We need a suction pool cleaner that home owners plug into the pool's own filter pump and leave to wander over the floor and walls. No electrics in the water. This job is the head only, up to the hose. The hose is standard 38 mm (1 1/2 inch) pool hose, whose cuff takes a spigot 40 mm long. Plan on 30,000 heads a year.

The pumps out there vary a lot. It has to run from 80 litres a minute, with 0.3 bar of suction at the head, in pools up to 3 m deep. Anything up to 10 mm across that gets inside must go on to the hose and not jam. It mustn't scratch a vinyl liner, get caught in corners or at the ladder, or wind the hose up. If it drops off a wall it should land the right way up and carry on. Keep it under 550 mm wide so it still gets between the steps and the wall, and under 1.6 kg dry, because people haul it out by the hose whatever we tell them.

It lives in chlorinated water and full sun and runs about 1,000 hours a season. Owners must be able to change whatever wears by hand, at the poolside, with no tools.

---

## What the water gives us

At 0.3 bar and 80 l/min the water carries 30,000 Pa × 0.00133 m³/s = 40 W. Power is plentiful. The hard parts are grit, 10 mm solids and changing parts without tools.

Load cases:
- **Suction:** 0.3 bar on every wall round the water. The thinnest, 1.64 mm of outer pipe under its spirals, buckles at about 2,000 MPa / 3.5 × (1.64 / 19.1)³ = 0.36 MPa, twelve times as much.
- **Hauling out by the hose:** 1.4 kg of head plus about 2 litres of trapped water is 33 N. I take 100 N for a jerk, along the pipe or sideways at its end.
- **Duty:** at about six strokes a second, 1,000 hours is over 20 million strokes.

## Choosing the engine

| Option | At 80 l/min and 10 mm solids | Verdict |
|---|---|---|
| Turbine, gears, wheels | Ample power, but gaps over 10 mm at the vanes, and gears and bearings sealed from grit | Too many wearing pieces for a poolside repair |
| Hard flap on a pivot | Simple, but grit gets in the pivot and a stone holds the flap open | Loses |
| Soft tube with a flattened waist | One moving piece, no pivot; its walls yield round grit | Chosen |

The open waist is 36.8 × 12.4 mm, an area of 358 mm². At 80 l/min the water runs there at 3.7 m/s, which lowers its pressure by about 7 kPa, and the walls meet. Suction reaching the outside of the tube opens them again. I estimate that 60 Shore A TPU with a 2 mm wall shuts from 60 l/min, or 72 at its greatest stretch.

Shut flat, the waist spreads to half its 82 mm inner perimeter plus two folds, about 47 mm. The chamber's bore is therefore 49.4 mm at its lower end, and wider above.

Each stop of the water pulls the head toward the hose. Suction alone on the 24 mm bore gives 0.03 MPa × 452 mm² = 14 N, and the stopping column adds a peak. A vertical pipe would turn all of it into lift. At 30 degrees the deflector's edge would hang only 25 mm above the floor, behind the disc. At 45 degrees pull and lift are equal, and the deflector clears the floor by 97 mm.

## Holding on without sticking

A flexible disc seals on floor and wall. It sweeps 457 mm. At the 550 mm limit its area, and so its drag, would grow by 45% for the same pull.

Sealed at 0.3 bar, the 0.117 m² inside the valleys would press with 3.5 kN. Fourteen slots of 18.5 × 7.5 mm let water in: 80 l/min through 1,770 mm² needs about 0.8 kPa, so the hold is about 90 N. This falls whenever the waist shuts, just as the jerk comes. The balance needs a pool test.

Seven lobes curl up 15 mm to ride over edges. The disc turns freely in a track round the footpad, with 0.4 mm of play in height. Both are TPU, so what slides under the head is soft.

The footpad's ports are 8 mm high, lower than the open waist, so a 10 mm stone that comes in flat fits through.

## A hose that turns and a nut that stays

The outer pipe's flange runs between an HDPE washer and the hand nut, with about 0.6 mm of end float. Suction seats it with about 16 N, so it turns at 16 N × 0.2 × 23 mm = 0.07 N m. The nut stops on a rim, so tightening it cannot clamp the pipe.

The 14 N pull can drag the nut round with 14 N × 0.3 × 26 mm = 0.11 N m. Two sprung pawls hold about 0.7 N m. A 100 N jerk can drag it with 0.78 N m, but it also loads the thread, whose friction adds about 100 N × (0.31 − 0.02) × 27.6 mm = 0.8 N m to the pawls' hold.

A full thread inside the collar needs an unscrewing core in the main body's mould. One turn of 340 degrees in a small bonded sleeve needs only two straight cores. Its flank carries 100 N on about 160 mm² outside the gaps at the pawls, or 0.6 MPa.

A deflector of five crossed ovals, 308 mm across, spins on the nut and rolls the head along walls and ladders.

## Landing upright

About 0.12 litre of foam in the crown lifts 0.11 kg, and a zinc weight of about 0.11 kg sits low in the nose. Some 160 mm apart in height, at about 1 N each, they give roughly 0.16 N m when the head lies on its side. Six 6 mm holes flood and drain the hood.

## Sixteen pieces, no screws

At 30,000 a year every piece earns a mould. The arch encloses the float, so the shell is split into main body, foot and hood, then joined for good.

| Piece | Material | Process and what it asks |
|---|---|---|
| Main body | ASA | Injection; chamber core leaves upward, bowl core downward |
| Thread sleeve | ASA | Injection; two cores meet across the one turn |
| Foot | ASA | Injection; windows in the plate form the barbs' backs |
| Hood | ASA | Injection; side slides for panels and grooves; pegs staked hot |
| Float | Closed-cell foam, 60 g/l | Expanded in a shut mould |
| Nose weight | Zinc, painted | Die cast; pad cored from below |
| Footpad | TPU, about 90 Shore A | Injection; two slides form the track |
| Disc | TPU, about 80 Shore A | Injection; blades open the folded ribs |
| Diaphragm | TPU, 60 Shore A | Injection; stripped off its core |
| Retaining ring | PP | Injection; parted at mid-width |
| Inner pipe | PP | Injection; a core from each end |
| Locator | ASA | Injection; openings along the pull |
| Thrust washer | HDPE | Injection; flat on one face |
| Outer pipe | ASA | Injection; two cores, slides for the spirals |
| Hand nut | PVC | Injection; thread in two slides |
| Deflector | PP copolymer | Injection, flat; blades cut the hub's slits |

ASA stands the sun. The TPU is polyether grade for pool water; PP and PVC in the sun are stabilised. No finished part is bought in, and there are no cables.

## Building it, and getting the engine out by hand

1. Bond weight and main body to the foot, and the float into the hood. Stake the hood's four pegs under the foot, then run glue into its seams.
2. Bond in the thread sleeve, press in the locator and snap on the footpad.
3. Join diaphragm, ring and inner pipe. Feed them up from below, turn the pipe 35 degrees and let its tabs drop into the locator.
4. Add washer, outer pipe, nut, disc and deflector.

For service, the nut comes off by hand, then the outer pipe and washer. The inner pipe is lifted, turned and drawn out downward. A scoop in the footpad clears the diaphragm's flange by 0.4 mm, so the pad stays on.

## Check against the brief

| Target | Verdict |
|---|---|
| 38 mm hose, 40 mm cuff | Length missed by 3 mm: 37 mm of the 40 mm spigot enters the cuff, tapered from 38.1 to 38.7 mm; the last 3 mm flare out to the pipe, and this flare must move 3 mm down it |
| Under 550 mm wide | Met: 457 mm |
| Under 1.6 kg dry | Estimated 1.4 kg; to be weighed |
| Runs from 80 l/min at 0.3 bar | To be tested; estimate 60 to 72 |
| Passes 10 mm | Room for it inside: 12.4 mm at the open waist, 24 mm in the pipe. Jamming in the beating waist to be tested. A 10 mm stone may stay outside the 8 mm ports |
| Floor and walls, 3 m | To be tested |
| No scratches | To be tested; TPU below, round PP strands at the side |
| Corners, ladder | To be tested |
| Hose does not wind up | To be tested; swivel drag about 0.07 N m |
| Lands upright | To be tested |
| Hauled out by the hose | To be tested: the thread sees only 0.6 MPa along the pipe, but the cuff's grip, the glued sleeve and a sideways pull on the nut are open |
| Chlorine and sun | To be tested |
| 1,000 h a season | To be tested; diaphragm, disc and footpad are the main wear parts |
| No tools | None needed: nut, bayonet and push fits. Hand forces to be tested |
| 30,000 a year | Not shown yet: every piece is moulded or die cast, but cycle, staking and cure times must be worked out |

Weak spots still open: the bayonet's turn can twist the soft waist, so the owner must line up two lugs with marks in the bowl. If owners miss them in trials, the bowl needs a stop for the lugs. The zinc relies on its coating, so chipped samples must be soaked in pool water; if they corrode, the weight needs a plastic jacket. A failed bond in the shell or thread sleeve cannot be repaired at the poolside. The buyer must say whether a whole spare shell would do; the answer isn't in yet.

design.py (build123d, millimetres) builds the pieces and their assembly, and ends with product, the parts list, where each made piece names the folder of its shop programs. Its other words: bodies: what moves as one, the first standing still; joins: how the copies of a body hold; joints: a tree, each at 0 in the pose drawn; holds_by: the pair that keeps a setting, or hand, or load; followers: pushed along until they touch; rolls: how it runs on the floor; order: each copy with the way it comes from, and how far; show: about six seconds of the product at work; set: formed after fitting; comes_out: pulls right out; along: threaded on before the wire is fixed; limbs: a latch, tab or flap that bends as part of its piece; yearly: how many are made in a year; spec: the ratings, loads, sizes and flows of such a product; lead: screwed in along its way. Part 1 of 2:

FILE: design.py
"""Head of a suction-side diaphragm pool cleaner. The nose points to -y; the pipe rises toward +y."""
import math
from bisect import bisect
from functools import cache
from itertools import accumulate

from build123d import *


# ---- Pipe axis. A station is a distance along it from the disc's axis; the sole stands flat on the floor.
AXIS_HEIGHT, AXIS_TILT = 42, 45
AXIS = Vector(0, math.cos(math.radians(AXIS_TILT)), math.sin(math.radians(AXIS_TILT)))
PIPE = Plane((0, 0, AXIS_HEIGHT), (1, 0, 0), AXIS)
AT_NECK, AT_CHAMBER, AT_COLLAR, AT_RIM = 36, 62, 186, 218
AT_MOUTH, AT_SEAT, AT_END = 24, 185, 462  # the chamber's mouth, the locator's seat and the pipe's end
WALL = 2.5
BOND = 0.15  # bond line between hood, body and float
DRAFT = math.tan(math.radians(0.6))  # long cores and faces along the pull

# ---- Hood. Rows: y and z of the front, tilt of the section, half width, depth before and behind the widest line, fullness.
HOOD_ROWS = [
    (-93, 31, 0, 88.5, 96, 104, 2), (-92.5, 36, 0, 88, 95.5, 104, 2), (-90, 41.5, 0, 86.5, 93, 103, 2),
    (-85, 46.5, 0, 83, 88, 101, 2), (-77.5, 50.5, 0, 76.5, 80, 94, 2), (-69, 54.5, 0, 67.5, 69, 74, 2.1),
    (-61, 59.5, 0, 59.5, 61, 55, 2.3), (-55.5, 66, 0, 54, 57, 42, 2.65), (-52, 75, 1, 49.5, 55, 34, 3.05),
    (-50, 87, 4, 44.5, 54, 29, 3.3), (-47, 103, 10, 39.5, 53, 26, 3.4), (-41.5, 122, 17, 34.5, 50, 24, 3.5),
    (-33, 142, 25, 30.5, 47, 24, 3.65), (-21.5, 162, 34, 27.5, 44, 24, 3.8), (-7.5, 180, 43, 25.5, 42, 24, 4.1),
    (9.5, 196, 52, 25, 40, 24, 4.3), (29, 209.5, 60, 25.5, 37, 24, 4.5), (51, 220, 68, 26.5, 34, 24, 4.6),
    (72, 226.5, 76, 28, 32, 24, 4.8), (90, 230, 84, 29.5, 30, 24, 5), (103, 231, 89, 30.5, 30, 24, 5),
    (112, 229.5, 90, 31, 28.5, 23.5, 5), (118, 226, 90, 30.5, 25, 22.5, 5), (121, 221.5, 90, 29, 21, 20, 5),
    (122, 217, 90, 26.5, 17, 17, 5)]
HOOD_TAPER = 0.06  # each section widens toward the rear, which gives the cheeks their draft
HOOD_RIM, HOOD_HEEL = 35, 80  # lower edge, and the rear ends of the horseshoe
WINDOW = [(-1, 25), (1.2, 62), (3.9, 100), (8.5, 129), (22, 157), (43, 181), (66, 196), (86, 203.5), (105, 206), (116, 208), (124, 217)]
HORSESHOE = [(44, -8), (59, 3), (64.5, 18), (61, 42), (51, 64), (41, 83)]  # inner edge of the flange at the deck's height
SHUT_OFF = math.tan(math.radians(3))
PANEL_OUTER = [(-25.5, 68), (-30, 92), (-29.5, 117), (-20.5, 147), (-3.5, 174.5), (18, 196), (43, 211), (67, 220), (90, 224), (114, 224)]
PANEL_INNER = [(114, 212), (90, 208.5), (65, 200.5), (40, 184.5), (18, 160), (4, 130), (-2, 101), (-5, 68)]
PANEL_DEPTH = 1
GROOVE_AT, GROOVE_TILT, GROOVE_PITCH = (-9, 179.5), 43, 4
GROOVE_WIDTH, GROOVE_FROM, GROOVE_REACH = 1.6, 14, 4.3
PEG_D, PEGS = 4, [(72, -25), (80, 30), (80, 150), (72, 205)]  # radius and angle
PEG_PLAY, PEG_RIB = 0.6, 1.4
STAKE_D, STAKE_HEIGHT = 8, 1.6  # the pegs' heads, formed hot under the foot's plate
KEEPER_R, KEEPER_ANGLES, KEEPER_PLAY = 66, (-122, -58), 0.5  # two ribs keep the nose weight on its pegs
DRAIN_D, DRAIN_CIRCLE, DRAIN_ANGLES = 6, 72, (3, 55, 80, 100, 125, 177)  # the hood floods and drains through the foot's plate

# ---- Main body
NECK_R, CHAMBER_R, COLLAR_R = 22.5, 27.2, 31.5
NECK_BORE_R, SEAT_R = 19.4, 26.95  # seats of the diaphragm and the locator
MARK_SIZE = (1.6, 1.6, 0.8)  # two marks beside the chamber's mouth, which the diaphragm's lugs point to
KEY_WIDTH, KEY_HEIGHT = 1.8, 1.3  # two ribs in the chamber, which end under the locator's seat
BOWL_R, FOOT_BORE_R, FOOT_R, FOOT_Z = 24.5, 48.5, 51.3, 24
BARB, BARB_HEIGHT, BARB_WIDTH = 1.8, 4, 22  # four barbs hold the footpad
FLOOR_Z, FLOOR_TOP = 36, 38.5  # the foot's plate
BOWL_RIM_R, BOWL_LIP, BOWL_KEY = 54.2, 1.4, 6  # the bowl's rim sits in a lip on the foot, clocked by a key
BOWL_SHOULDER = (35, 46.5)  # radius and height of the cone that fills the hollow behind the neck
DECK_Z, DECK_THICK = 50.5, 3.2
DECK_RISE = [(0.5, 8.9), (4, 7.2), (8, 5.9), (20, 3.5), (36, 2.1), (56, 0.8), (70, 0.1)]  # y and lift: the deck climbs with the hood's edge
FIN_PITCH, FIN_COUNT, FIN_END, FIN_Z, FIN_HEIGHT = 24.5, 5, 97, 43, 11.5
HEEL_FIN_ROOT = 4.4
# Straps of the frame. Rows: y, z, half width.
INNER_STRAP = [(0.5, 50, 66), (1.5, 75, 55), (3, 100, 45), (8, 129, 36), (21.5, 157, 30), (42.5, 181, 28), (65, 196, 30), (84, 202.5, 24),
               (97, 200, 22.5), (107.5, 192, 24), (118, 181.5, 29.5), (128.5, 171, 32), (139, 160.5, 30.5), (147.5, 150.5, 26.5),
               (152, 137, 23.5), (147.5, 119.5, 21), (133, 100.5, 19), (109, 79.5, 18), (84, 62.5, 17), (62, 51.2, 17)]
OUTER_STRAP = [(166, 180, 22), (177.5, 165, 23), (183, 144, 19), (179, 123, 12), (164, 101, 7), (139, 79, 5.5), (112, 63, 5.5), (91, 54.5, 5.5), (73, 50.5, 5.5)]
BRIDGE = [(135, 211, 16), (130.5, 217, 16), (124, 223.5, 16)]
STRAP_EDGE, STRAP_THICK = 2.2, 3.6
BRIDGE_WEB = [(95, 201), (108, 191), (133, 213), (124, 223), (122.5, 222), (122.5, 212), (118, 206), (100, 205)]
HEEL_WEB = [(63, 50.5), (86, 63), (95, 57), (75, 50.5)]
WEB_LUGS = [(164, 135, -45), (131, 84, 15)]  # y, z, slope of the two lugs on each side of the loop's web
LUG_SIZE = (14, 5, 1.2)
SEAM_SIZE = (0.9, 0.4)  # a seam crosses the web through each lug
COLLAR_LUG_AT, COLLAR_LUG_ANGLE, DECK_LUG = 192, 35, (21, 60)

# ---- Float and nose weight
# Air slides back along the float's underside and leaves under the hood's tip
FLOAT_UNDERSIDE = [(30, 174), (41, 184.5), (64, 199.5), (85, 206), (104, 208)]
FLOAT_FRONT, FLOAT_BACK = (-25, 167), (112, 240)
WEIGHT_R, WEIGHT_FLAT, WEIGHT_SPAN, WEIGHT_THICK, WEIGHT_PEG_X = (56.5, 77), 76.5, 100, 5.5, 36
PAD_R, PAD_WIDTH, PAD_PLAY = (58.5, 68), 35, 0.4
PAD_FACE = [(70, 53.8), (56.5, 63.7)]  # radius and height of the cone that its face lies on

# ---- Footpad and disc, in polyurethane of about 90 and 80 Shore A
TRACK_R, TRACK_Z, TRACK_WIDTH, LIP_R, LIP_Z = 61.5, 13.3, 4, 65.5, 10.5  # the disc's track and the lip under it
SOLE_BORE_R, SOLE_R, PORT_COUNT, PORT_WIDTH, PORT_HEIGHT = 56, 62.5, 4, 30, 8  # the sole with its four suction ports
ENGINE_PLAY = 0.4  # a scoop over the front port lets the diaphragm's flange pass along the pipe's axis
FACETS, FACET_R, FACET_Z, POST_WIDTH = 8, 60, 19.5, 7
DISC_R, DISC_HUB_R, DISC_FLAT_R, DISC_THICK, LOBE_RISE = 228.5, 77, 200, 2.6, 15
DISC_HOLE_R, DISC_PLAY = 62, 0.4
LOBES, LOBE_TURN = 7, -88
LOBE_EDGE = [(228.5, 0), (227.3, 20), (224.5, 35), (218, 44.5), (207, 50.5), (194.5, 58.5), (182, 71.5)]  # half a lobe, from its tip toward the valley
VALLEY_R = 193
SLOTS, SLOT_CIRCLE_R, SLOT_SIZE = 14, 95, (18.5, 7.5)
RIB_WIDTH, RIB_SLIT, RIB_CREST = 5.6, 2, [(120, 10), (125, 13.6), (134, 14.6), (150, 13.9), (175, 12.5), (200, 11.6), (214, 13.2), (227, 16.8)]
FIN_ROOT, FIN_TIP, FIN_THICK, FIN_CREST = (133, 20), (221, 33), 2.2, [(0, 9.3), (35, 8.7), (64, 8.7), (79, 10.5), (91, 14)]
FLUTES_UNDER, FLUTE_UNDER_SIZE = 84, (1.6, 0.6)

# ---- Diaphragm, inner pipe and what holds them. The diaphragm is 60 Shore A; at 80 it would need twice the flow to shut
DIAPHRAGM_LENGTH, DIAPHRAGM_R, DIAPHRAGM_FLANGE, DIAPHRAGM_WALL = 145, 21.4, 5, 2
# Rows: distance from the inlet, half width and half height of the passage, and the wall at the folds. When the flats meet, the thick
# folds stay round: at 0.3 bar they stretch by 14%, and 9% of the passage is left
WAIST = [(17, 15.5, 15.5, 2), (25, 15.9, 14.3, 2.1), (36, 17, 10.8, 2.3), (48, 18, 7.7, 2.6), (60, 18.4, 6.2, 2.6), (74, 18.4, 6.2, 2.6),
         (90, 17.4, 8.4, 2.5), (106, 15.2, 12, 2.2), (120, 13.2, 13.2, 2)]
FOLD_RIB = 0.5  # the rib along each fold: its crest takes the mould's parting line, and it fades into the wall with no corner
GRIP_LUG = (9, 6)  # width and height of two lugs on the flange: they show a twist, and thumb and finger turn it out
SOCKET_AT, SOCKET_R, SOCKET_BORE_R = 123, 18.4, 14.75
SEAL_RIBS = [(8, 0.4), (11.5, 0.4), (15, 0.25)]  # place and squeeze; the last one leads in
PRELOAD = 1.5  # the diaphragm's stretch when fitted: it draws the flange onto the chamber's mouth and the tabs into their recesses
BACK_RIBS, BACK_RIB_PITCH = 5, 5.5
# A bead in the socket snaps in behind the inner pipe's barb, and the ring keeps it down in the groove; it is pushed on wet, by hand
BEAD_R, BEAD_WIDTH, BEAD_LEAD, BEAD_PLAY = 13.95, 1.5, 2.5, 0.2
RING_AT, RING_WIDTH, RING_R, RING_BORE_R, RING_SQUEEZE = 133, 6, 19, 17.3, 0.1
NOSE_R, NOSE_BARB_R, NOSE_GROOVE_R = 14.2, 15.05, 14.25  # the inner pipe's nose rises in a long cone to its barb
INNER_R, INNER_BORE_R, INNER_LENGTH, INNER_BORE_AT = 15.3, 12, 290, 95
TAB_R, TAB_WIDTH, TAB_THICK = 18.9, 5, 3
RECESS, TAB_PLAY = 1.3, 0.2  # deeper than the tabs can lift under the washer
LOCK_TURN, LOCK_PULL = 35, 6  # the bayonet: the pipe is pulled, turned from the openings to the recesses, and let go
LOCATOR_R, LOCATOR_BORE_R, LOCATOR_HEIGHT, LOCATOR_DECK = 26.7, 24, 12, 3.2
WATER_ANGLES = (82, 133, 262, 313)
SKIRT_R, SKIRT_DEPTH = 25.55, 4.5
CRUSH_RIBS, CRUSH = 4, 0.2  # pointed ribs on the skirt keep the locator in the body while the diaphragm is changed
WASHER_R, WASHER_BORE_R, WASHER_THICK = 26.7, 17.3, 3

# ---- Swivel
FLANGE_R, FLANGE_THICK, END_FLOAT = 26.7, 3, 0.6
OUTER_R, BAND_R, AT_BAND, AT_SPIGOT = 20.5, 21, 405, 422
# Spigot for the cuff of 38 mm (1 1/2 inch) pool hose: a lead-in, then a self-holding taper that stretches the cuff by 1.6% at most
CUFF_D, SPIGOT_RISE, SPIGOT_LEAD = 38.1, 0.6, 3
OUTER_BORE_R, AT_OUTER_BORE = 16.6, 452  # at its narrowest
SPIRALS, SPIRAL_LEAD, SPIRAL_DEPTH, SPIRAL_R = 4, 125, 0.6, 3
NUT_RIM_R, NUT_SEAT_R, NUT_GRIP_R, NUT_TOP_R, NUT_FLUTES = 30.2, 27, 28.1, 23.5, 8
AT_NUT_RIM, AT_NUT_SEAT, AT_NUT_GRIP, AT_NUT_TOP = 221.5, 224, 241, 270
NUT_BORE_R, RUNNING = 24.5, 0.3

# ---- Moulded trapezoidal thread, 56.6 x 4, between the hand nut and the collar's sleeve, and its detent
THREAD_R, THREAD_DEPTH, THREAD_PITCH, THREAD_FLANK, THREAD_PLAY = 28.3, 1.3, 4, 15, 0.2
THREAD_START, THREAD_TURNS = 1.4, 2.5  # on the nut
# The collar's thread is one turn in a bonded sleeve, which two straight cores can form
SLEEVE_TURN = (550, 890)
SLEEVE_R, SLEEVE_RIM_R, AT_SLEEVE = 29.7, 31, 204
# Two pawls in the nut's shank click through the sleeve's notches in the last half turn, and hold about 0.7 N m
PAWL_WIDTH, PAWL_ROOT, PAWL_FACE, PAWL_SLIT, PAWL_TOOTH, PAWL_LIFT = 6, 3.5, 26.2, 1.2, 2, 0.7
NOTCHES = 36

# ---- Deflector
OVALS, OVAL_SIZE, STRAND_D, LOBE_D, LOBE_SWEEP = 5, (151.5, 75.5), 3.3, 4.6, 34
STRAND_STEP = 0.03  # the ovals are alike; each is drawn a trace thicker than the last, so that they fuse where they cross
KNOT_D, KNOT_THICK = 8.4, 5.2
HUB_WALL, HUB_SLIT, HUB_SLIT_DEPTH, HUB_FLOAT = 2.2, 2.5, 13, 0.5
SPOKE = [(29, 21), (52, 16), (78, 0)]  # radius, angle
GUSSET = [(0, 6.5, 1.5), (0.18, 4, 1.4), (0.42, 1.2, 1.1)]  # place along the spoke, half height, half width
AT_DEFLECTOR, DEFLECTOR_TURN = 233, 39.5

# ---- Stations that follow from the stack
AT_DIAPHRAGM = AT_MOUTH - DIAPHRAGM_FLANGE + PRELOAD
AT_INNER = AT_DIAPHRAGM + SOCKET_AT
AT_WASHER = AT_SEAT + LOCATOR_HEIGHT
AT_TABS = AT_WASHER - TAB_THICK - TAB_PLAY
AT_OUTER = AT_WASHER + WASHER_THICK
AT_NUT = AT_OUTER + FLANGE_THICK + END_FLOAT
HUB_ENDS = (AT_NUT_SEAT - AT_DEFLECTOR, AT_NUT_GRIP - HUB_FLOAT - AT_DEFLECTOR)  # it rests on the nut's rim
NUT_SHANK = AT_NUT_RIM - AT_NUT
HEEL = HOOD_HEEL + 1.5
FAR = 300
LOW = (Align.CENTER, Align.CENTER, Align.MIN)


def polar(radius, angle):
    return radius * math.cos(math.radians(angle)), radius * math.sin(math.radians(angle))


def smooth(rows, steps=2):
    """More rows, on a curve through the given ones."""
    rows = [[2 * a - b for a, b in zip(rows[0], rows[1])], *rows, [2 * a - b for a, b in zip(rows[-1], rows[-2])]]
    return [[b + t * (c - a + t * (2 * a - 5 * b + 4 * c - d + t * (3 * (b - c) + d - a))) / 2 for a, b, c, d in zip(*rows[k:k + 4])]
            for k in range(len(rows) - 3) for t in (i / steps for i in range(steps))] + [list(rows[-2])]


def turned(outline, plane=Plane.XY):
    """A solid of revolution about the plane's normal. Corners are (radius, height) or (radius, height, fillet)."""
    with BuildPart(mode=Mode.PRIVATE) as solid:
        with BuildSketch(Plane.XZ) as section:
            Polygon(*[c[:2] for c in outline])
            for r, z, radius in (c for c in outline if len(c) > 2):
                fillet(section.vertices().sort_by_distance((r, z, 0))[0], radius)
        revolve(axis=Axis.Z)
    return solid.part.solid().moved(plane.location)


def across(*runs, x=(-FAR, FAR)):
    """A side outline drawn along x. Each run of (y, z) is a curve, or a corner if it has one point; lines join them."""
    runs = [[Vector(x[0], *p) for p in run] for run in runs]
    curves = [Edge.make_spline(run) for run in runs if len(run) > 1]
    lines = [Edge.make_line(a[-1], b[0]) for a, b in zip(runs, runs[1:] + runs[:1])]
    return Solid.extrude(Face(Wire(curves + lines)), (x[1] - x[0], 0, 0))


def deck(half=95):
    """A plate that rises toward the arch, and thins from the middle to both sides, for draft."""
    sections = []
    for x in (-half, 0, half):
        h = DECK_THICK / 2 - abs(x) * DRAFT
        top, under = ([Vector(x, y, DECK_Z + lift + side * h) for y, lift in [*DECK_RISE, (HEEL, 0)]] for side in (1, -1))
        sections.append(Wire([Edge.make_spline(top, parameters=[p.Y for p in top]), Edge.make_line(top[-1], under[-1]),
                              Edge.make_spline(under, parameters=[p.Y for p in under]), Edge.make_line(under[0], top[0])]))
    return Solid.make_loft(sections, ruled=True)


def thread_ridge(crest_r, root_r, z, start, end):
    """A right-hand ridge between two angles, at most a turn apart. At angle 0 its middle is at height z."""
    mean = THREAD_R - (THREAD_DEPTH + THREAD_PLAY) / 2
    slope = math.copysign(math.tan(math.radians(THREAD_FLANK)), crest_r - root_r)
    corners = [(r, 0, side * (THREAD_PITCH / 4 - THREAD_PLAY / 2 + (mean - r) * slope)) for r, side in ((crest_r, -1), (root_r, -1), (root_r, 1), (crest_r, 1))]
    path = Edge.make_helix(THREAD_PITCH, THREAD_PITCH * (end - start) / 360, mean)
    return Pos(0, 0, z + THREAD_PITCH * start / 360) * Rot(0, 0, start) * Solid.sweep(Face(Wire.make_polygon(corners)), Wire([path]), is_frenet=True)


def strap(rows):
    """A band along a path in the middle plane: thickest in the middle, with round edges."""
    sections = []
    for k, (y, z, half) in enumerate(rows):
        a, b = rows[max(k - 1, 0)], rows[min(k + 1, len(rows) - 1)]
        at = Plane((0, y, z), (1, 0, 0), (0, b[0] - a[0], b[1] - a[1])).from_local_coords
        mid, edge, edges = STRAP_THICK / 2, STRAP_EDGE / 2, []
        for s in (1, -1):
            start, end = at((s * (half - edge), s * edge)), at((s * (half - edge), -s * edge))
            edges += [Edge.make_line(at((0, s * mid)), start), Edge.make_three_point_arc(start, at((s * half, 0)), end), Edge.make_line(end, at((0, -s * mid)))]
        sections.append(Wire(edges))
    return Solid.make_loft(sections)


def hood_section(y, z, tilt, half, front, back, full, count=22):
    """Evenly spaced points round one section of the hood, from the right of its back to the left."""
    fine = []
    for k in range(361):
        c, s = math.cos(math.radians(k / 2)), math.sin(math.radians(k / 2))
        depth = back if c > 0 else front
        along = math.copysign(abs(c) ** (2 / (2 + (full - 2) * max(depth / half, 1) ** 1.5)), c)
        fine.append(Vector(half * abs(s) ** (2 / full) * (1 + HOOD_TAPER * along * depth / front), along * depth + front))
    run = [0, *accumulate((b - a).length for a, b in zip(fine, fine[1:]))]
    spots = [(bisect(run, s := run[-1] * k / count) - 1, s) for k in range(1, count)]
    side = [fine[i] + (fine[i + 1] - fine[i]) * ((s - run[i]) / (run[i + 1] - run[i])) for i, s in spots]
    ring = [*((p.X, p.Y) for p in side), (0, 0), *((-p.X, p.Y) for p in side[::-1])]
    dy, dz = polar(1, -tilt)
    return [Vector(x, y + v * dy, z + v * dz) for x, v in ring]


@cache
def skin(inset=0.0):
    """The hood's outer body, or that body made smaller by inset all round."""
    rows = smooth(HOOD_ROWS)
    grid, sections = [hood_section(*row) for row in rows], []
    for k, ring in enumerate(grid):
        below, above, up = grid[max(k - 1, 0)], grid[min(k + 1, len(grid) - 1)], Vector(0, *polar(1, 90 - rows[k][2]))
        normals = [(ring[i + 1] - ring[i - 1]).cross(below[i] - above[i]).normalized() for i in range(1, len(ring) - 1)]
        rise = normals[len(normals) // 2].dot(up)
        points = [p - (up * rise + (n - up * n.dot(up)) * ((1 - rise * abs(n.dot(up))) / max(1 - n.dot(up) ** 2, 0.08))) * inset for p, n in zip(ring[1:], normals)]
        sections.append(Wire([Edge.make_spline(points, parameters=list(range(len(points)))), Edge.make_line(points[-1], points[0])]))
    return Solid.make_loft(sections)


def horseshoe(gap=0.0):
    """The opening in the hood's flange, carried up with draft."""
    levels = []
    for z in (HOOD_RIM - 10, 240):
        right = [Vector(x - gap - (z - DECK_Z) * SHUT_OFF, y, z) for x, y in HORSESHOE]
        left = [Vector(-p.X, p.Y, z) for p in right[::-1]]
        corners = [right[-1], Vector(right[-1].X, FAR, z), Vector(left[0].X, FAR, z), left[0]]
        levels.append(Wire([Edge.make_spline(right), *map(Edge.make_line, corners, corners[1:]), Edge.make_spline(left), Edge.make_line(left[-1], right[0])]))
    return Solid.make_loft(levels, ruled=True)


@cache
def hood_opening():
    """What is open behind and below the hood: the window, the horseshoe and all beyond its ends and rim."""
    with BuildPart(mode=Mode.PRIVATE) as opening:
        add(across(WINDOW, [(FAR / 2, WINDOW[-1][1])], [(FAR / 2, WINDOW[0][1])]))
        add(horseshoe(), mode=Mode.INTERSECT)
        add(across([(-FAR, 0)], [(-FAR, HOOD_RIM)], [(HOOD_HEEL + 0.5, HOOD_RIM)], [(HOOD_HEEL - 1, 65)], [(FAR, 65)], [(FAR, 0)]))
    return opening.part


def hood_marks(spare):
    """The sunk panels and the three grooves on each shoulder, before their floors are cut. Spare sets the panels' front edges back."""
    panel = across([(y + spare, z - spare) for y, z in PANEL_OUTER], PANEL_INNER, x=(GROOVE_FROM, 70))
    panel = panel.fillet(4.5, panel.edges().filter_by(Axis.X))
    place = Pos(GROOVE_FROM, *GROOVE_AT) * Rot(-GROOVE_TILT, 0, 0)
    grooves = [place * Pos(0, -GROOVE_REACH, k * GROOVE_PITCH - GROOVE_WIDTH / 2) * Solid.make_box(30, 2 * GROOVE_REACH, GROOVE_WIDTH) for k in (-1, 0, 1)]
    return [panel, panel.mirror(Plane.YZ)], grooves + [g.mirror(Plane.YZ) for g in grooves]


def pad_prism(play=0.0):
    """The nose weight's pad seen from above, with draft."""
    with BuildPart(mode=Mode.PRIVATE) as prism:
        with BuildSketch(Plane.XY.offset(FLOOR_TOP + 2)) as plan:
            Circle(PAD_R[1] + play + 0.4)
            Circle(PAD_R[0] - play - 0.4, mode=Mode.SUBTRACT)
            Rectangle(PAD_WIDTH + 2 * play + 0.8, FAR, align=(Align.CENTER, Align.MAX), mode=Mode.INTERSECT)
            fillet(plan.vertices(), 1.5 + play)
        extrude(amount=30, taper=1.2)
    return prism.part


@cache
def hood_outside(spare=0.0):
    panels, grooves = hood_marks(spare)
    with BuildPart(mode=Mode.PRIVATE) as outside:
        add(skin())
        add(Compound(panels + grooves) - skin(PANEL_DEPTH), mode=Mode.SUBTRACT)
    return outside.part


@cache
def hood_inside():
    with BuildPart(mode=Mode.PRIVATE) as pegs:
        for radius, angle in PEGS:  # pegs, each tied to the skirt by a rib that lands on the foot plate
            with Locations(Rot(0, 0, angle) * Pos(radius, 0, FLOOR_Z)):
                Cone(PEG_D / 2 - 0.05, PEG_D / 2 + 0.25, 25, align=LOW)
            with BuildSketch(Plane.XY.offset(FLOOR_TOP)):
                with Locations(Rot(0, 0, angle) * Pos(radius, 0)):
                    Rectangle(25, PEG_RIB, align=(Align.MIN, Align.CENTER))
            extrude(amount=20, taper=-0.6)
        with BuildSketch(Plane.XY.offset(FLOOR_TOP + WEIGHT_THICK + KEEPER_PLAY)):
            with Locations(*[Rot(0, 0, angle) * Pos(KEEPER_R, 0) for angle in KEEPER_ANGLES]):
                Rectangle(25, PEG_RIB, align=(Align.MIN, Align.CENTER))
        extrude(amount=20, taper=-0.6)
    return skin(WALL) - pegs.part


@cache
def hood_shell():
    with BuildPart(mode=Mode.PRIVATE) as shell:
        add(hood_outside())
        add(hood_opening(), mode=Mode.SUBTRACT)
        add([hood_inside(), pad_prism(PAD_PLAY)], mode=Mode.SUBTRACT)
    return shell.part


def stake_head():
    """A peg's end as it is spread under the foot's plate"""
    return turned([(0, FLOOR_Z - STAKE_HEIGHT), (STAKE_D / 2 - 0.8, FLOOR_Z - STAKE_HEIGHT, 1), (STAKE_D / 2, FLOOR_Z), (0, FLOOR_Z)])


def make_hood():
    with BuildPart() as hood:
        add(hood_shell())
        with Locations(*peg_places()[0]):
            add(stake_head())
    return hood.part


def peg_places():
    """Holes in the foot plate: four for the hood, two for the nose weight."""
    return [polar(*peg) for peg in PEGS], [(s * WEIGHT_PEG_X, -math.sqrt((sum(WEIGHT_R) / 2) ** 2 - WEIGHT_PEG_X ** 2)) for s in (1, -1)]


def funnel(wall):
    """The inlet bowl, from the foot's ring to the chamber's mouth."""
    foot = Wire.make_circle(FOOT_BORE_R + 0.8 * wall, Plane((0, 0, FLOOR_TOP + 0.8 * wall), (0, 1, 0), (0, 0, 1)))
    mouth = Wire.make_circle(BOWL_R + 1.1 * wall, Plane(PIPE.offset(AT_MOUTH + wall).origin, PIPE.y_dir, AXIS))
    return Solid.make_loft([foot, mouth], ruled=True)


def bowl_core():
    """The inlet bowl, with the two marks on its shoulder"""
    with BuildPart(mode=Mode.PRIVATE) as core:
        add(funnel(0))
        with BuildSketch(PIPE.offset(AT_MOUTH)):
            with PolarLocations((DIAPHRAGM_R + BOWL_R) / 2 + 0.2, 2):
                Rectangle(*MARK_SIZE[:2])
        extrude(amount=-MARK_SIZE[2], taper=10, mode=Mode.SUBTRACT)
    return core.part


def chamber_core(beyond=1.0):
    """The chamber, its two keys, the locator's seat, and the socket of the thread sleeve"""
    bore, socket, floor = CHAMBER_R - WALL, SLEEVE_R + BOND, AT_SLEEVE - 0.8
    with BuildPart(mode=Mode.PRIVATE) as core:
        add(turned([(0, AT_MOUTH), (NECK_BORE_R, AT_MOUTH), (NECK_BORE_R + (AT_NECK - AT_MOUTH) * DRAFT, AT_NECK + 1), (bore, AT_CHAMBER),
                    (bore + (AT_SEAT - AT_CHAMBER) * DRAFT * 0.9, AT_SEAT), (SEAT_R, AT_SEAT), (SEAT_R + 0.2, floor - 0.5), (SEAT_R + 0.7, floor),
                    (socket - (AT_RIM - floor) * DRAFT, floor, 0.4), (socket, AT_RIM), (socket, AT_RIM + beyond), (0, AT_RIM + beyond)]))
        for station in (AT_CHAMBER - 10, AT_SEAT - 0.6):
            with BuildSketch(Plane.XY.offset(station)):
                with Locations((bore + (station - AT_CHAMBER) * DRAFT * 0.9 - KEY_HEIGHT, 0)):
                    Rectangle(4, KEY_WIDTH + 2 * (AT_SEAT - station) * DRAFT * 0.9, align=(Align.MIN, Align.CENTER))
        key = loft(ruled=True, mode=Mode.PRIVATE)
        with PolarLocations(0, 2, 90):
            add(key, mode=Mode.SUBTRACT)
    return core.part.moved(PIPE.location)


def foot_ring(top):
    """The ring that the footpad grips, with its four barbs; top closes its outline"""
    barb_top = FOOT_Z + BARB_HEIGHT
    with BuildPart(mode=Mode.PRIVATE) as ring:
        with BuildSketch(Plane.XY.offset(FOOT_Z)):
            Rectangle(FAR, BARB_WIDTH)
            Rectangle(BARB_WIDTH, FAR)
        extrude(amount=2 * BARB_HEIGHT)
        add(turned([(0, FOOT_Z), (FOOT_R - 0.7, FOOT_Z), (FOOT_R + BARB, barb_top - 1), (FOOT_R + BARB, barb_top), (0, barb_top)]), mode=Mode.INTERSECT)
        add(turned([(0, FOOT_Z), (FOOT_R - 0.7, FOOT_Z), (FOOT_R - 0.15, FOOT_Z + 1), (FOOT_R, FLOOR_Z), *top]))
    return ring.part


def barb_windows():
    """Windows in the foot's plate, through which the mould forms the barbs' backs"""
    low, high = FOOT_Z + BARB_HEIGHT, FLOOR_TOP + 1
    with BuildPart(mode=Mode.PRIVATE) as windows:
        with BuildSketch(Plane.XY.offset(low)):
            Rectangle(FAR, BARB_WIDTH + 0.6)
            Rectangle(BARB_WIDTH + 0.6, FAR)
        extrude(amount=high - low, taper=-3.2)
        add(turned([(FOOT_R - 0.2, low), (FOOT_R + BARB + 0.1, low), (FOOT_R + BARB + 0.75, high), (FOOT_R - 0.35, high)]), mode=Mode.INTERSECT)
    return windows.part


def make_foot():
    """Closes the hood from below, carries the footpad and the nose weight, and ends in the finned heel."""
    wall_top = DECK_Z - DECK_THICK / 2
    with BuildPart() as foot:
        with Locations((0, HEEL, FLOOR_Z)):  # plate and rear wall, shaped to the hood's skirt
            Box(FAR, FAR, FLOOR_TOP - FLOOR_Z, align=(Align.CENTER, Align.MAX, Align.MIN))
        add(across([(HEEL - WALL, FLOOR_TOP)], [(HEEL, FLOOR_TOP)], [(HEEL + 0.1, FIN_Z)], [(HEEL, wall_top)], [(HEEL - WALL + 0.2, wall_top)], x=(-70, 70)))
        add(skin(WALL + BOND), mode=Mode.INTERSECT)
        add(foot_ring([(0, FLOOR_Z)]))
        add(turned([(BOWL_RIM_R + BOND, FLOOR_TOP), (BOWL_RIM_R + BOND + 1.5, FLOOR_TOP), (BOWL_RIM_R + BOND + 1.4, FLOOR_TOP + BOWL_LIP), (BOWL_RIM_R + BOND + 0.4, FLOOR_TOP + BOWL_LIP)]))
        with Locations((0, BOWL_RIM_R, FLOOR_TOP)):  # gap in the lip for the body's key
            Box(BOWL_KEY + 0.3, 4, 2 * BOWL_LIP, align=LOW, mode=Mode.SUBTRACT)
        with BuildSketch(Plane.YZ) as side:
            with Locations((HEEL - 0.8, FIN_Z)):
                Rectangle(FIN_END - HEEL + 0.8, FIN_HEIGHT, align=(Align.MIN, Align.CENTER))
            fillet(side.vertices().group_by(Axis.X)[-1], FIN_HEIGHT / 2 - 0.5)
        fin = extrude(amount=WALL, both=True, mode=Mode.PRIVATE)
        for y, half in ((HEEL - 1, HEEL_FIN_ROOT / 2), (FIN_END + 1, WALL / 2)):
            with BuildSketch(Plane.XZ.offset(-y)):
                with Locations((0, FIN_Z)):
                    Polygon((half, 0), (half - 0.15, FIN_HEIGHT), (0.15 - half, FIN_HEIGHT), (-half, 0), (0.15 - half, -FIN_HEIGHT), (half - 0.15, -FIN_HEIGHT))
        fin &= loft(ruled=True, mode=Mode.PRIVATE)
        with GridLocations(FIN_PITCH, 0, FIN_COUNT, 1):
            add(fin)
        add(turned([(0, FOOT_Z), (FOOT_BORE_R + 0.9, FOOT_Z), (FOOT_BORE_R + 0.2, FOOT_Z + 1), (FOOT_BORE_R, FLOOR_TOP), (0, FLOOR_TOP)]), mode=Mode.SUBTRACT)
        add(barb_windows(), mode=Mode.SUBTRACT)
        with Locations(*[(x, y, FLOOR_Z) for x, y in sum(peg_places(), [])]):
            Cylinder((PEG_D + PEG_PLAY) / 2, FLOOR_TOP - FLOOR_Z, align=LOW, mode=Mode.SUBTRACT)
        with Locations(*[(*polar(DRAIN_CIRCLE, angle), FLOOR_Z) for angle in DRAIN_ANGLES]):
            Cylinder(DRAIN_D / 2, FLOOR_TOP - FLOOR_Z, align=LOW, mode=Mode.SUBTRACT)
    return foot.part


def inlet():
    """The bowl's outside with its rim, and the deck that fills the hood's horseshoe."""
    with BuildPart(mode=Mode.PRIVATE) as solid:
        add(turned([(0, FLOOR_TOP), (BOWL_RIM_R, FLOOR_TOP), (BOWL_RIM_R, FLOOR_TOP + 1.6), (FOOT_BORE_R + 1, FLOOR_TOP + WALL), BOWL_SHOULDER, (0, BOWL_SHOULDER[1])]))
        with Locations((0, BOWL_RIM_R, FLOOR_TOP)):  # key
            Box(BOWL_KEY, 3.4, BOWL_LIP, align=LOW)
        add(funnel(WALL))
        cheeks = across([(-5, DECK_Z)], [(-5, 65)], [(1.6, 65)], [(1.4, DECK_Z)], x=(-70, 70)) - skin(WALL + 2 * BOND)
        add((deck() & horseshoe(2 * BOND)) - cheeks)
        with BuildSketch(Plane.YZ):  # stop at the foot of the loop
            with Locations((DECK_LUG[1], DECK_Z)):
                Triangle(a=8, b=7, c=7, align=(Align.CENTER, Align.MIN))
        extrude(amount=DECK_LUG[0], both=True, taper=1)
    return solid.part


def chamber():
    """The tube round the diaphragm and its collar, with the webs of the rear loop and of the bridge to the hood."""
    outer = CHAMBER_R + (AT_COLLAR - AT_CHAMBER) * DRAFT * 0.9
    loop = [r[:2] for r in OUTER_STRAP[:-1]], [r[:2] for r in INNER_STRAP[-2:-9:-1]]
    with BuildPart(mode=Mode.PRIVATE) as solid:
        add(turned([(0, AT_MOUTH + 1), (NECK_R, AT_MOUTH + 1), (NECK_R, AT_NECK, 3), (CHAMBER_R, AT_CHAMBER, 3), (outer, AT_COLLAR - 4), (outer + 1.6, AT_COLLAR - 4),
                    (outer + 1.6, AT_COLLAR), (COLLAR_R, AT_COLLAR + 1.5, 2), (COLLAR_R, AT_RIM, 0.5), (0, AT_RIM)], PIPE))
        add(across(*loop, x=(-WALL / 2, WALL / 2)))
        add(across(*[[p] for p in BRIDGE_WEB], x=(-WALL / 2, WALL / 2)))
        add(across(*[[p] for p in HEEL_WEB], x=(-WALL / 2, WALL / 2)))
        with BuildSketch(Plane.YZ):  # lugs on the web
            for y, z, slope in WEB_LUGS:
                with Locations((y, z)):
                    RectangleRounded(*LUG_SIZE[:2], 1, rotation=slope)
        extrude(amount=WALL / 2 + LUG_SIZE[2], both=True)
        with BuildSketch(Plane.YZ):  # seams across the web
            for y, z, slope in WEB_LUGS:
                with Locations((y, z)):
                    Rectangle(5 * LUG_SIZE[0], SEAM_SIZE[0], rotation=slope)
        add(extrude(amount=WALL / 2 + SEAM_SIZE[1], both=True, mode=Mode.PRIVATE) & across(*loop))
        side, rear = polar(COLLAR_R, COLLAR_LUG_ANGLE)
        with BuildSketch(Plane.YZ):  # lug on each side of the collar
            with Locations(tuple(PIPE.from_local_coords((0, rear, COLLAR_LUG_AT)))[1:]):
                Rectangle(7, 3, rotation=-AXIS_TILT)
        extrude(amount=side + 2, both=True)
    return solid.part


def window_strap():
    """The strap round the window; in the arch it closes the back of the hood and is bonded between the cheeks."""
    arch = across([(-20, 40)], [(-20, 230)], [(86, 230)], [(86, 190)], [(20, 55)], [(20, 40)], x=(-80, 80))
    return strap(INNER_STRAP) - (arch - skin(WALL + BOND))


@cache
def body_blank():
    """The main body before its cores are taken out."""
    with BuildPart(mode=Mode.PRIVATE) as blank:
        add([inlet(), chamber()])
        add([window_strap(), strap(OUTER_STRAP), strap(BRIDGE)])
    return blank.part


def make_main_body():
    with BuildPart() as body:
        add(body_blank())
        add([bowl_core(), chamber_core()], mode=Mode.SUBTRACT)
    return body.part


def float_room():
    """All that lies above the float's underside and between its ends."""
    return across(FLOAT_UNDERSIDE, [FLOAT_BACK], [(FLOAT_FRONT[0], FLOAT_BACK[1])], [FLOAT_FRONT], x=(-60, 60))


def make_float():
    """Fills the crown of the arch, and turns the head upright in the water"""
    with BuildPart() as foam:
        add(skin(WALL + BOND))
        add(float_room(), mode=Mode.INTERSECT)
    return foam.part


def weight_pocket():
    """Cores the pad's post out from below"""
    with BuildPart(mode=Mode.PRIVATE) as pocket:
        with BuildSketch(Plane.XY.offset(FLOOR_TOP - 0.5)):
            SlotArc(Edge.make_circle(sum(PAD_R) / 2, start_angle=-102, end_angle=-78), 5)
        extrude(amount=14, taper=2.5)
        fillet(pocket.edges().group_by(Axis.Z)[-1], 0.8)
    return pocket.part


def make_nose_weight():
    """Keeps the nose down; its pad shows in the hood."""
    with BuildPart() as weight:
        with BuildSketch(Plane.XY.offset(FLOOR_TOP)) as plan:  # crescent
            Circle(WEIGHT_R[1])
            Circle(WEIGHT_R[0], mode=Mode.SUBTRACT)
            Polygon((0, 0), polar(FAR, -90 - WEIGHT_SPAN / 2), polar(FAR, -90 + WEIGHT_SPAN / 2), mode=Mode.INTERSECT)
            fillet(plan.vertices(), 4)
            Rectangle(FAR, 2 * WEIGHT_FLAT, mode=Mode.INTERSECT)
        extrude(amount=WEIGHT_THICK, taper=3)
        add(pad_prism() & turned([(0, FLOOR_TOP), (PAD_FACE[0][0], FLOOR_TOP), *PAD_FACE, (0, PAD_FACE[1][1])]))
        top = weight.faces().filter_by(Plane.XY).sort_by(Axis.Z)[-1]
        fillet(top.inner_wires()[0].edges(), 0.6)
        with Locations(*[(x, y, FLOOR_Z + 0.3) for x, y in peg_places()[1]]):  # pegs
            Cone(PEG_D / 2 - 0.1, PEG_D / 2, FLOOR_TOP - FLOOR_Z, align=LOW)
        add(weight_pocket(), mode=Mode.SUBTRACT)
    return weight.part


def footpad_mouth(beyond=1.0):
    """The mouth in the sole, up to the ledge that the body's foot stands on"""
    return turned([(0, -beyond), (SOLE_BORE_R + 1.2, -beyond), (SOLE_BORE_R + 1.2, 0), (SOLE_BORE_R + 0.4, 1), (SOLE_BORE_R, TRACK_Z + TRACK_WIDTH - 1), (SOLE_BORE_R - 4, FOOT_Z - 3.5),
                   (FOOT_BORE_R + 1.2, FOOT_Z - 2), (FOOT_BORE_R + 1, FOOT_Z), (0, FOOT_Z)])


def engine_way(more=0.0):
    """The room that the diaphragm's flange sweeps on its way in and out, where it meets the sole"""
    return Solid.make_cylinder(DIAPHRAGM_R + ENGINE_PLAY + more, 80, PIPE.offset(-90))


def make_footpad():
    track_top = TRACK_Z + TRACK_WIDTH
    with BuildPart() as footpad:
        add(turned([(0, 0), (SOLE_R, 0, 2), (LIP_R - 1, PORT_HEIGHT - 1.5), (LIP_R, LIP_Z - 1.5), (LIP_R, LIP_Z + 1.5), (LIP_R - 0.5, TRACK_Z - 0.3), (TRACK_R, TRACK_Z),
                    (TRACK_R, track_top), (LIP_R - 1, track_top + 0.3), (LIP_R - 1.2, FACET_Z, 1), (0, FACET_Z)]))
        with BuildSketch(Plane.XY.offset(FACET_Z)):  # faceted wall, with a post at each corner
            RegularPolygon(FACET_R, FACETS, rotation=180 / FACETS)
            with PolarLocations(FACET_R - 1.5, FACETS, 180 / FACETS):
                Rectangle(4, POST_WIDTH)
        extrude(amount=FLOOR_Z - FACET_Z, taper=1)
        with Locations((0, 0, FOOT_Z)), PolarLocations((FACET_R + FOOT_R) / 2, FACETS, 180 / FACETS):  # cored corners
            Cone(1.6, 1.9, FLOOR_Z - FOOT_Z + 1, align=LOW, mode=Mode.SUBTRACT)
        add(footpad_mouth(), mode=Mode.SUBTRACT)
        add([foot_ring([(0, FLOOR_Z)]), turned([(0, FLOOR_Z - 2), (FOOT_R - 0.3, FLOOR_Z - 2), (FOOT_R + 1, FLOOR_Z), (0, FLOOR_Z)])], mode=Mode.SUBTRACT)
        with BuildSketch(Plane.XZ.offset(SOLE_BORE_R - 10)) as port:  # suction ports between the pads of the sole
            with Locations((0, -1)):
                Trapezoid(PORT_WIDTH + 5, PORT_HEIGHT + 1, 70, align=(Align.CENTER, Align.MIN))
            fillet(port.vertices().group_by(Axis.Y)[-1], 3)
        port = extrude(amount=25, mode=Mode.PRIVATE)
        with PolarLocations(0, PORT_COUNT):
            add(port, mode=Mode.SUBTRACT)
        add(engine_way(), mode=Mode.SUBTRACT)
    return footpad.part


def disc_line(lift):
    """The disc's section from its hub outward, lifted from the underside: a shallow cone, and the curl of the lobes."""
    hub = TRACK_Z + DISC_PLAY / 2
    radius = ((DISC_R - DISC_FLAT_R) ** 2 + LOBE_RISE ** 2) / (2 * LOBE_RISE)
    curl = [Vector(DISC_FLAT_R, radius) + Vector(*polar(radius - lift, a - 90)) for a in (0, 36, 72)]
    return [Vector(DISC_HUB_R, hub + lift), Vector(DISC_FLAT_R - 3, lift), *curl]


def disc_layer(low, high):
    """What lies between two such lines, all round."""
    with BuildPart(mode=Mode.PRIVATE) as layer:
        with BuildSketch(Plane.XZ):
            with BuildLine():
                a, b = disc_line(low), disc_line(high)
                for line in (a, b):
                    Polyline(*line[:3])
                    ThreePointArc(*line[2:])
                Line(a[0], b[0])
                Line(a[-1], b[-1])
            make_face()
        revolve(axis=Axis.Z)
    return layer.part


def disc_plan():
    """Seven lobes with a valley between each two."""
    half = [Vector(*p) for p in LOBE_EDGE]
    pitch = 360 / LOBES
    mirrored = [Vector(p.X, -p.Y).rotate(Axis.Z, pitch) for p in half[::-1]]
    edge = Edge.make_spline([*half, Vector(*polar(VALLEY_R, pitch / 2)), *mirrored], tangents=[(0, 1, 0), (*polar(1, 90 + pitch), 0)])
    return Face(Wire([edge.rotate(Axis.Z, k * pitch) for k in range(LOBES)]))


def blade(crest, thick, floor=-1):
    """A rib along x under its crest line, with draft."""
    top = max(z for _, z in crest) + 1
    side = Face(Wire([Edge.make_spline([(x, -10, z) for x, z in crest]),
                      *Wire.make_polygon([(crest[-1][0], -10, crest[-1][1]), (crest[-1][0], -10, floor), (crest[0][0], -10, floor), (crest[0][0], -10, crest[0][1])], close=False).edges()]))
    lean = (top - floor) * math.tan(math.radians(1.5))
    front = Face(Wire.make_polygon([(-5, -thick / 2 - lean / 2, floor), (-5, thick / 2 + lean / 2, floor), (-5, thick / 2 - lean / 2, top), (-5, -thick / 2 + lean / 2, top)]))
    return Solid.extrude(side, (0, 20, 0)) & Solid.extrude(front, (FAR, 0, 0))


def disc_slits(grow=0.0):
    """The middle rib of each lobe is a fold, open from below."""
    crest = [(r, z - 2.2 + grow) for r, z in RIB_CREST[2:-1]] + [(DISC_R + 2, LOBE_RISE - 0.5 + grow)]
    crest[0] = (crest[0][0] - grow, crest[0][1])
    return [blade(crest, RIB_SLIT + 2 * grow, -2).rotate(Axis.Z, k * 360 / LOBES) for k in range(LOBES)]


def disc_flutes():
    """Fine radial grooves in the underside."""
    start, end = disc_line(0)[:2]
    width, depth = FLUTE_UNDER_SIZE
    way = Vector(end.X - start.X, 0, end.Y - start.Y)
    at = Plane(Vector(start.X, 0, start.Y) + way * 0.02, (0, 1, 0), way)
    section = Face(Wire.make_polygon([at.from_local_coords(p) for p in ((-width, -depth), (width, -depth), (0, depth))]))
    return [Solid.extrude(section, way * 1.04).rotate(Axis.Z, (k + 0.5) * 360 / FLUTES_UNDER) for k in range(FLUTES_UNDER)]


def make_disc():
    hub = TRACK_Z + DISC_PLAY / 2
    rim = hub + TRACK_WIDTH - DISC_PLAY
    with BuildPart() as disc:
        add(disc_layer(0, DISC_THICK))
        add(turned([(DISC_HOLE_R, hub, 0.8), (DISC_HUB_R, hub), (DISC_HUB_R + 2, hub + 1), (DISC_HUB_R + 2, hub + 2), (DISC_HUB_R, rim), (DISC_HOLE_R, rim, 0.8)]))
        root, tip = Vector(*FIN_ROOT), Vector(*FIN_TIP)
        fin = Pos(root) * Rot(0, 0, math.degrees(math.atan2(tip.Y - root.Y, tip.X - root.X))) * blade(FIN_CREST, FIN_THICK)
        ribs = Compound([blade(RIB_CREST, RIB_WIDTH), fin, fin.mirror(Plane.XZ)]) & disc_layer(DISC_THICK / 2, 22)
        with PolarLocations(0, LOBES):
            add(ribs)
        add(Solid.extrude(disc_plan().translate((0, 0, -5)), (0, 0, rim + 5)), mode=Mode.INTERSECT)
        with BuildSketch():
            with PolarLocations(SLOT_CIRCLE_R, SLOTS):
                SlotOverall(*SLOT_SIZE, rotation=90)
        extrude(amount=rim + 2, mode=Mode.SUBTRACT)
        add(disc_slits() + disc_flutes(), mode=Mode.SUBTRACT)
    return disc.part


def waist(outside):
    """The diaphragm's flattened middle: the passage, or the passage with its wall and the ribs along its folds."""
    halves = [(z, a + fold, b + DIAPHRAGM_WALL, FOLD_RIB) if outside else (z, a, b, 0) for z, a, b, fold in WAIST]
    return Solid.make_loft([Wire([Edge.make_spline([(x * a + x ** 9 * rib, y * b, z) for x, y in (polar(1, 30 * k + 15) for k in range(12))], periodic=True, parameters=list(range(13)))])
                            for z, a, b, rib in halves])


def diaphragm_passage(beyond=1.0):
    inlet, outlet = WAIST[0], WAIST[-1]
    with BuildPart(mode=Mode.PRIVATE) as passage:
        add(turned([(0, -GRIP_LUG[1] - beyond), (inlet[1] + 2.3, -GRIP_LUG[1] - beyond), (inlet[1] + 2.3, -GRIP_LUG[1]), (inlet[1] + 2, 0),
                    (inlet[1] + 0.4, 2.5), (inlet[1] + 0.2, inlet[0]), (0, inlet[0])]))
        add(waist(outside=False))
        add(turned([(0, outlet[0]), (outlet[1] + 0.2, outlet[0]), (outlet[1] + 0.2, SOCKET_AT), (SOCKET_BORE_R, SOCKET_AT),
                    (SOCKET_BORE_R, RING_AT), (BEAD_R, RING_AT), (BEAD_R, RING_AT + BEAD_WIDTH), (SOCKET_BORE_R, RING_AT + BEAD_WIDTH + BEAD_LEAD),
                    (SOCKET_BORE_R, DIAPHRAGM_LENGTH - 2), (INNER_R + 0.7, DIAPHRAGM_LENGTH), (INNER_R + 0.7, DIAPHRAGM_LENGTH + beyond), (0, DIAPHRAGM_LENGTH + beyond)]))
    return passage.part


def diaphragm_blank():
    inlet, outlet = WAIST[0], WAIST[-1]
    cuff, groove = NECK_BORE_R - 1.1, RING_BORE_R + RING_SQUEEZE
    with BuildPart(mode=Mode.PRIVATE) as blank:
        with BuildSketch():  # lugs
            Circle(DIAPHRAGM_R - 0.6)
            Rectangle(FAR, GRIP_LUG[0], mode=Mode.INTERSECT)
        extrude(amount=-GRIP_LUG[1], taper=2)
        ribs = [p for z, more in SEAL_RIBS for p in ((cuff, z - 1.2), (NECK_BORE_R + more, z - 0.3), (NECK_BORE_R + more, z + 0.3), (cuff, z + 1.2))]
        add(turned([(0, 0), (DIAPHRAGM_R, 0, 0.5), (DIAPHRAGM_R, DIAPHRAGM_FLANGE), (cuff, DIAPHRAGM_FLANGE), *ribs, (cuff, inlet[0]), (0, inlet[0])]))
        add(waist(outside=True))
        add(turned([(0, outlet[0]), (outlet[1] + 3, outlet[0]), (SOCKET_R - 0.8, SOCKET_AT), (SOCKET_R - 0.8, RING_AT - 3), (SOCKET_R, RING_AT - 2), (SOCKET_R, RING_AT), (groove, RING_AT),
                    (groove, RING_AT + RING_WIDTH), (SOCKET_R, RING_AT + RING_WIDTH), (SOCKET_R, RING_AT + RING_WIDTH + 2), (SOCKET_R - 1, DIAPHRAGM_LENGTH), (0, DIAPHRAGM_LENGTH)]))
        for k in range(BACK_RIBS):  # ribs that keep the outlet end from folding
            x = (k - (BACK_RIBS - 1) / 2) * BACK_RIB_PITCH
            top = math.sqrt((SOCKET_R - 1.5) ** 2 - x ** 2)
            with BuildSketch(Plane.YZ.offset(x)):
                Polygon((-6, WAIST[-3][0] - 8), (6, WAIST[-3][0] - 8), (top, WAIST[-2][0] - 5), (top, SOCKET_AT), (-top, SOCKET_AT), (-top, WAIST[-2][0] - 5))
            extrude(amount=DIAPHRAGM_WALL / 2, both=True)
    return blank.part


def make_diaphragm():
    """The engine: from about 60 litres a minute the water pulls the waist shut, and the suction round it pulls it open"""
    with BuildPart() as diaphragm:
        add(diaphragm_blank())
        add(diaphragm_passage(), mode=Mode.SUBTRACT)
    return diaphragm.part


def make_retaining_ring():
    """Keeps the diaphragm down behind the inner pipe's barb"""
    with BuildPart() as ring:
        with BuildSketch(Plane.XZ) as section:
            Polygon((RING_BORE_R + 0.05, 0.2), (RING_R - 0.05, 0.2), (RING_R, RING_WIDTH / 2), (RING_R - 0.05, RING_WIDTH - 0.2), (RING_BORE_R + 0.05, RING_WIDTH - 0.2), (RING_BORE_R, RING_WIDTH / 2))
            fillet([v for v in section.vertices() if abs(v.Y - RING_WIDTH / 2) > 1], 0.4)
        revolve(axis=Axis.Z)
    return ring.part

def inner_bore(beyond=1.0):
    nose, end = (INNER_BORE_R + length * DRAFT * 0.9 for length in (INNER_BORE_AT, INNER_LENGTH - INNER_BORE_AT))
    return turned([(0, -beyond), (nose, -beyond), (INNER_BORE_R, INNER_BORE_AT), (end, INNER_LENGTH + beyond), (0, INNER_LENGTH + beyond)])


def inner_blank():
    bead = RING_AT - SOCKET_AT
    with BuildPart(mode=Mode.PRIVATE) as blank:
        add(turned([(0, 0), (NOSE_R, 0, 0.7), (NOSE_BARB_R, bead - 1.2), (NOSE_BARB_R, bead - BEAD_PLAY, 0.25), (NOSE_GROOVE_R, bead - BEAD_PLAY, 0.2),
                    (NOSE_GROOVE_R, bead + BEAD_WIDTH + 0.5), (INNER_R, bead + RING_WIDTH + 3.5), (INNER_R, INNER_LENGTH - 2), (INNER_R - 0.4, INNER_LENGTH), (0, INNER_LENGTH)]))
        with BuildSketch(Plane.XY.offset(AT_TABS - AT_INNER)):  # bayonet tabs
            Circle(TAB_R)
            Rectangle(2 * TAB_R + 2, TAB_WIDTH, mode=Mode.INTERSECT)
        extrude(amount=TAB_THICK)
    return blank.part


def make_inner_pipe():
    """Leads the water from the diaphragm up into the outer pipe"""
    with BuildPart() as pipe:
        add(inner_blank())
        add(inner_bore(), mode=Mode.SUBTRACT)
    return pipe.part


def make_locator():
    """Shut in on its seat by the washer: it centres the inner pipe, carries its tabs and lets the suction through"""
    deck = AT_TABS - AT_SEAT + RECESS
    bore, inside, under = INNER_R + 0.25, LOCATOR_BORE_R, deck - LOCATOR_DECK
    with BuildPart() as locator:
        add(turned([(inside + 0.15, -SKIRT_DEPTH), (SKIRT_R - 0.3, -SKIRT_DEPTH), (SKIRT_R - 0.05, 0.6 - SKIRT_DEPTH), (SKIRT_R, 0), (LOCATOR_R, 0), (LOCATOR_R - 0.15, LOCATOR_HEIGHT),
                    (inside + 0.1, LOCATOR_HEIGHT), (inside, deck), (bore + 0.05, deck), (bore, under), (inside, under)]))
        crest = CHAMBER_R - WALL + (AT_SEAT - AT_CHAMBER) * DRAFT * 0.9 + CRUSH
        with BuildSketch():  # crush ribs, with a lead-in below
            with PolarLocations(crest - 0.8, CRUSH_RIBS, 180 / CRUSH_RIBS):
                RegularPolygon(0.8, 4)
        ribs = extrude(amount=-SKIRT_DEPTH, taper=0.5, mode=Mode.PRIVATE)
        add(ribs & turned([(0, 0.6 - SKIRT_DEPTH), (SKIRT_R - 0.2, 0.6 - SKIRT_DEPTH), (LOCATOR_R, 3 - SKIRT_DEPTH), (LOCATOR_R, 0), (0, 0)]))
        with BuildSketch(Plane.XY.offset(under)):  # two openings for the tabs and four for the water
            with PolarLocations((bore + TAB_R) / 2, 2, LOCK_TURN):
                RectangleRounded(TAB_R - bore + 3, TAB_WIDTH + 1, 0.6)
            with Locations(*[Rot(0, 0, angle) * Pos((bore + inside) / 2 + 0.5, 0) for angle in WATER_ANGLES]):
                SlotOverall(12, 4.5, rotation=90)
        extrude(amount=LOCATOR_DECK, taper=-1, mode=Mode.SUBTRACT)
        with BuildSketch(Plane.XY.offset(deck - RECESS)):  # recesses that the tabs drop into
            with Locations((0, 0), Rot(0, 0, LOCK_TURN * RECESS / LOCK_PULL)):
                Rectangle(2 * TAB_R + 1, TAB_WIDTH + 0.2)
        extrude(amount=RECESS, taper=-3, mode=Mode.SUBTRACT)
        with BuildSketch():  # notches in the skirt for the body's keys; the seat above them runs all round
            with PolarLocations(SKIRT_R, 2, 90):
                Rectangle(4, KEY_WIDTH + 0.6)
        extrude(amount=-SKIRT_DEPTH, taper=-5, mode=Mode.SUBTRACT)
    return locator.part


def make_thrust_washer():
    """Its wide face lies on the locator and shuts the tabs in; the outer pipe runs on its narrow one"""
    with BuildPart() as washer:
        with BuildSketch(Plane.XZ):
            Polygon((WASHER_BORE_R, 0), (WASHER_R, 0), (WASHER_R - 0.1, 2), (WASHER_R - 1.5, 2), (WASHER_R - 2, WASHER_THICK), (WASHER_R - 5, WASHER_THICK), (WASHER_R - 5.5, 2), (WASHER_BORE_R + 0.1, 2))
        revolve(axis=Axis.Z)
    return washer.part


def outer_bore(beyond=1.0):
    length, waist_at, slope = AT_END - AT_OUTER, AT_OUTER_BORE - AT_OUTER, DRAFT * 0.87
    return turned([(0, -beyond), (OUTER_BORE_R + waist_at * slope + 0.8, -beyond), (OUTER_BORE_R + waist_at * slope + 0.8, 0), (OUTER_BORE_R + waist_at * slope, 1), (OUTER_BORE_R, waist_at),
                   (OUTER_BORE_R + (length - waist_at) * slope, length + beyond), (0, length + beyond)])


def outer_blank():
    journal, band, spigot, length = (at - AT_OUTER for at in (AT_NUT_TOP, AT_BAND, AT_SPIGOT, AT_END))
    with BuildPart(mode=Mode.PRIVATE) as blank:
        add(turned([(0, 0), (FLANGE_R - 0.4, 0), (FLANGE_R, 0.4), (FLANGE_R, FLANGE_THICK - 0.1, 0.5), (BAND_R, FLANGE_THICK + 0.3, 1.5), (BAND_R, journal - 2), (OUTER_R, journal - 1), (OUTER_R, band), (BAND_R, band + 1),
                    (BAND_R, spigot), ((CUFF_D + SPIGOT_RISE) / 2, spigot + SPIGOT_LEAD, 2), (CUFF_D / 2, length - SPIGOT_LEAD), (CUFF_D / 2 - 0.6, length, 0.6), (0, length)]))
        run = band - journal - 1
        groove = Solid.extrude_linear_with_rotation(Face(Wire.make_circle(SPIRAL_R, Plane((OUTER_R + SPIRAL_R - SPIRAL_DEPTH, 0, 0)))), (0, 0, 0), (0, 0, run), -360 * run / SPIRAL_LEAD)
        with Locations((0, 0, journal)), PolarLocations(0, SPIRALS, 20):
            add(groove, mode=Mode.SUBTRACT)
    return blank.part


def make_outer_pipe():
    with BuildPart() as pipe:
        add(outer_blank())
        add(outer_bore(), mode=Mode.SUBTRACT)
    return pipe.part


def nut_bore(beyond=1.0):
    grip, top = AT_NUT_GRIP - AT_NUT, AT_NUT_TOP - AT_NUT
    lip = BAND_R + RUNNING
    return turned([(0, -beyond), (NUT_BORE_R, -beyond), (NUT_BORE_R - 0.4, grip), (NUT_BORE_R - 1.2, grip + 12), (lip + 0.1, top - 4), (lip, top + beyond), (0, top + beyond)])


def pawl_slits():
    """The slits that free the two pawls."""
    with BuildPart(mode=Mode.PRIVATE) as slits:
        with BuildSketch(Plane.XZ):
            with Locations((0, PAWL_ROOT)):
                Rectangle(PAWL_WIDTH + 2 * PAWL_SLIT, NUT_SHANK - PAWL_ROOT, align=(Align.CENTER, Align.MIN))
                Rectangle(PAWL_WIDTH, NUT_SHANK - PAWL_ROOT - PAWL_SLIT, align=(Align.CENTER, Align.MIN), mode=Mode.SUBTRACT)
        extrude(amount=THREAD_R + 1, both=True)
    return slits.part


def nut_blank():
    seat, grip, top = (at - AT_NUT for at in (AT_NUT_SEAT, AT_NUT_GRIP, AT_NUT_TOP))
    crest = THREAD_R - THREAD_PLAY
    root, tooth, tip = crest - THREAD_DEPTH, NUT_SHANK - PAWL_SLIT - PAWL_TOOTH, THREAD_R + PAWL_LIFT
    with BuildPart(mode=Mode.PRIVATE) as blank:
        add(turned([(0, 0), (root, 0, 0.2), (root, NUT_SHANK, 0.6), (NUT_RIM_R, NUT_SHANK, 0.3), (NUT_RIM_R, seat, 0.8),
                    (NUT_SEAT_R, seat), (NUT_SEAT_R, grip), (NUT_GRIP_R, grip), (NUT_GRIP_R - 0.5, grip + 13, 60), (NUT_TOP_R + 0.5, top, 1.5), (0, top)]))
        flute = Solid.make_loft([Wire.make_circle(12, Plane((r + 12, 0, z))) for r, z in ((NUT_SEAT_R + 0.2, seat + 3), (NUT_SEAT_R - 0.6, grip), (NUT_TOP_R + 1.3, top - 13), (NUT_TOP_R - 1, top + 0.5))])
        with PolarLocations(0, NUT_FLUTES, 180 / NUT_FLUTES):
            add(flute, mode=Mode.SUBTRACT)
        add([thread_ridge(crest, root - 0.3, THREAD_START, 180 * k, 180 * k + 180) for k in range(round(2 * THREAD_TURNS))])
        with PolarLocations(PAWL_FACE, 2, 90):  # the pawls' faces
            Box(2 * THREAD_DEPTH, PAWL_WIDTH + 2 * PAWL_SLIT, NUT_SHANK, align=(Align.MIN, Align.CENTER, Align.MIN), mode=Mode.SUBTRACT)
        with BuildSketch(Plane.XY.offset(tooth)):  # their teeth, with a lead-in below
            with PolarLocations(0, 2, 90):
                Polygon((PAWL_FACE, PAWL_FACE - tip - 0.1), (tip, -0.1), (tip, 0.1), (PAWL_FACE, tip - PAWL_FACE + 0.1), align=None)
        teeth = extrude(amount=PAWL_TOOTH, mode=Mode.PRIVATE)
        add(teeth & turned([(0, tooth), (THREAD_R - 0.2, tooth), (THREAD_R + PAWL_TOOTH - 0.2, tooth + PAWL_TOOTH), (0, tooth + PAWL_TOOTH)]))
    return blank.part


def make_hand_nut():
    with BuildPart() as nut:
        add(nut_blank())
        add([nut_bore(), pawl_slits()], mode=Mode.SUBTRACT)
    return nut.part


def sleeve_thread_z():
    """The height of the sleeve's ridge at angle 0: it lies on the upper flank of the tightened nut's."""
    return AT_NUT - AT_SLEEVE + THREAD_START + THREAD_PITCH / 2 - THREAD_PLAY + 0.02
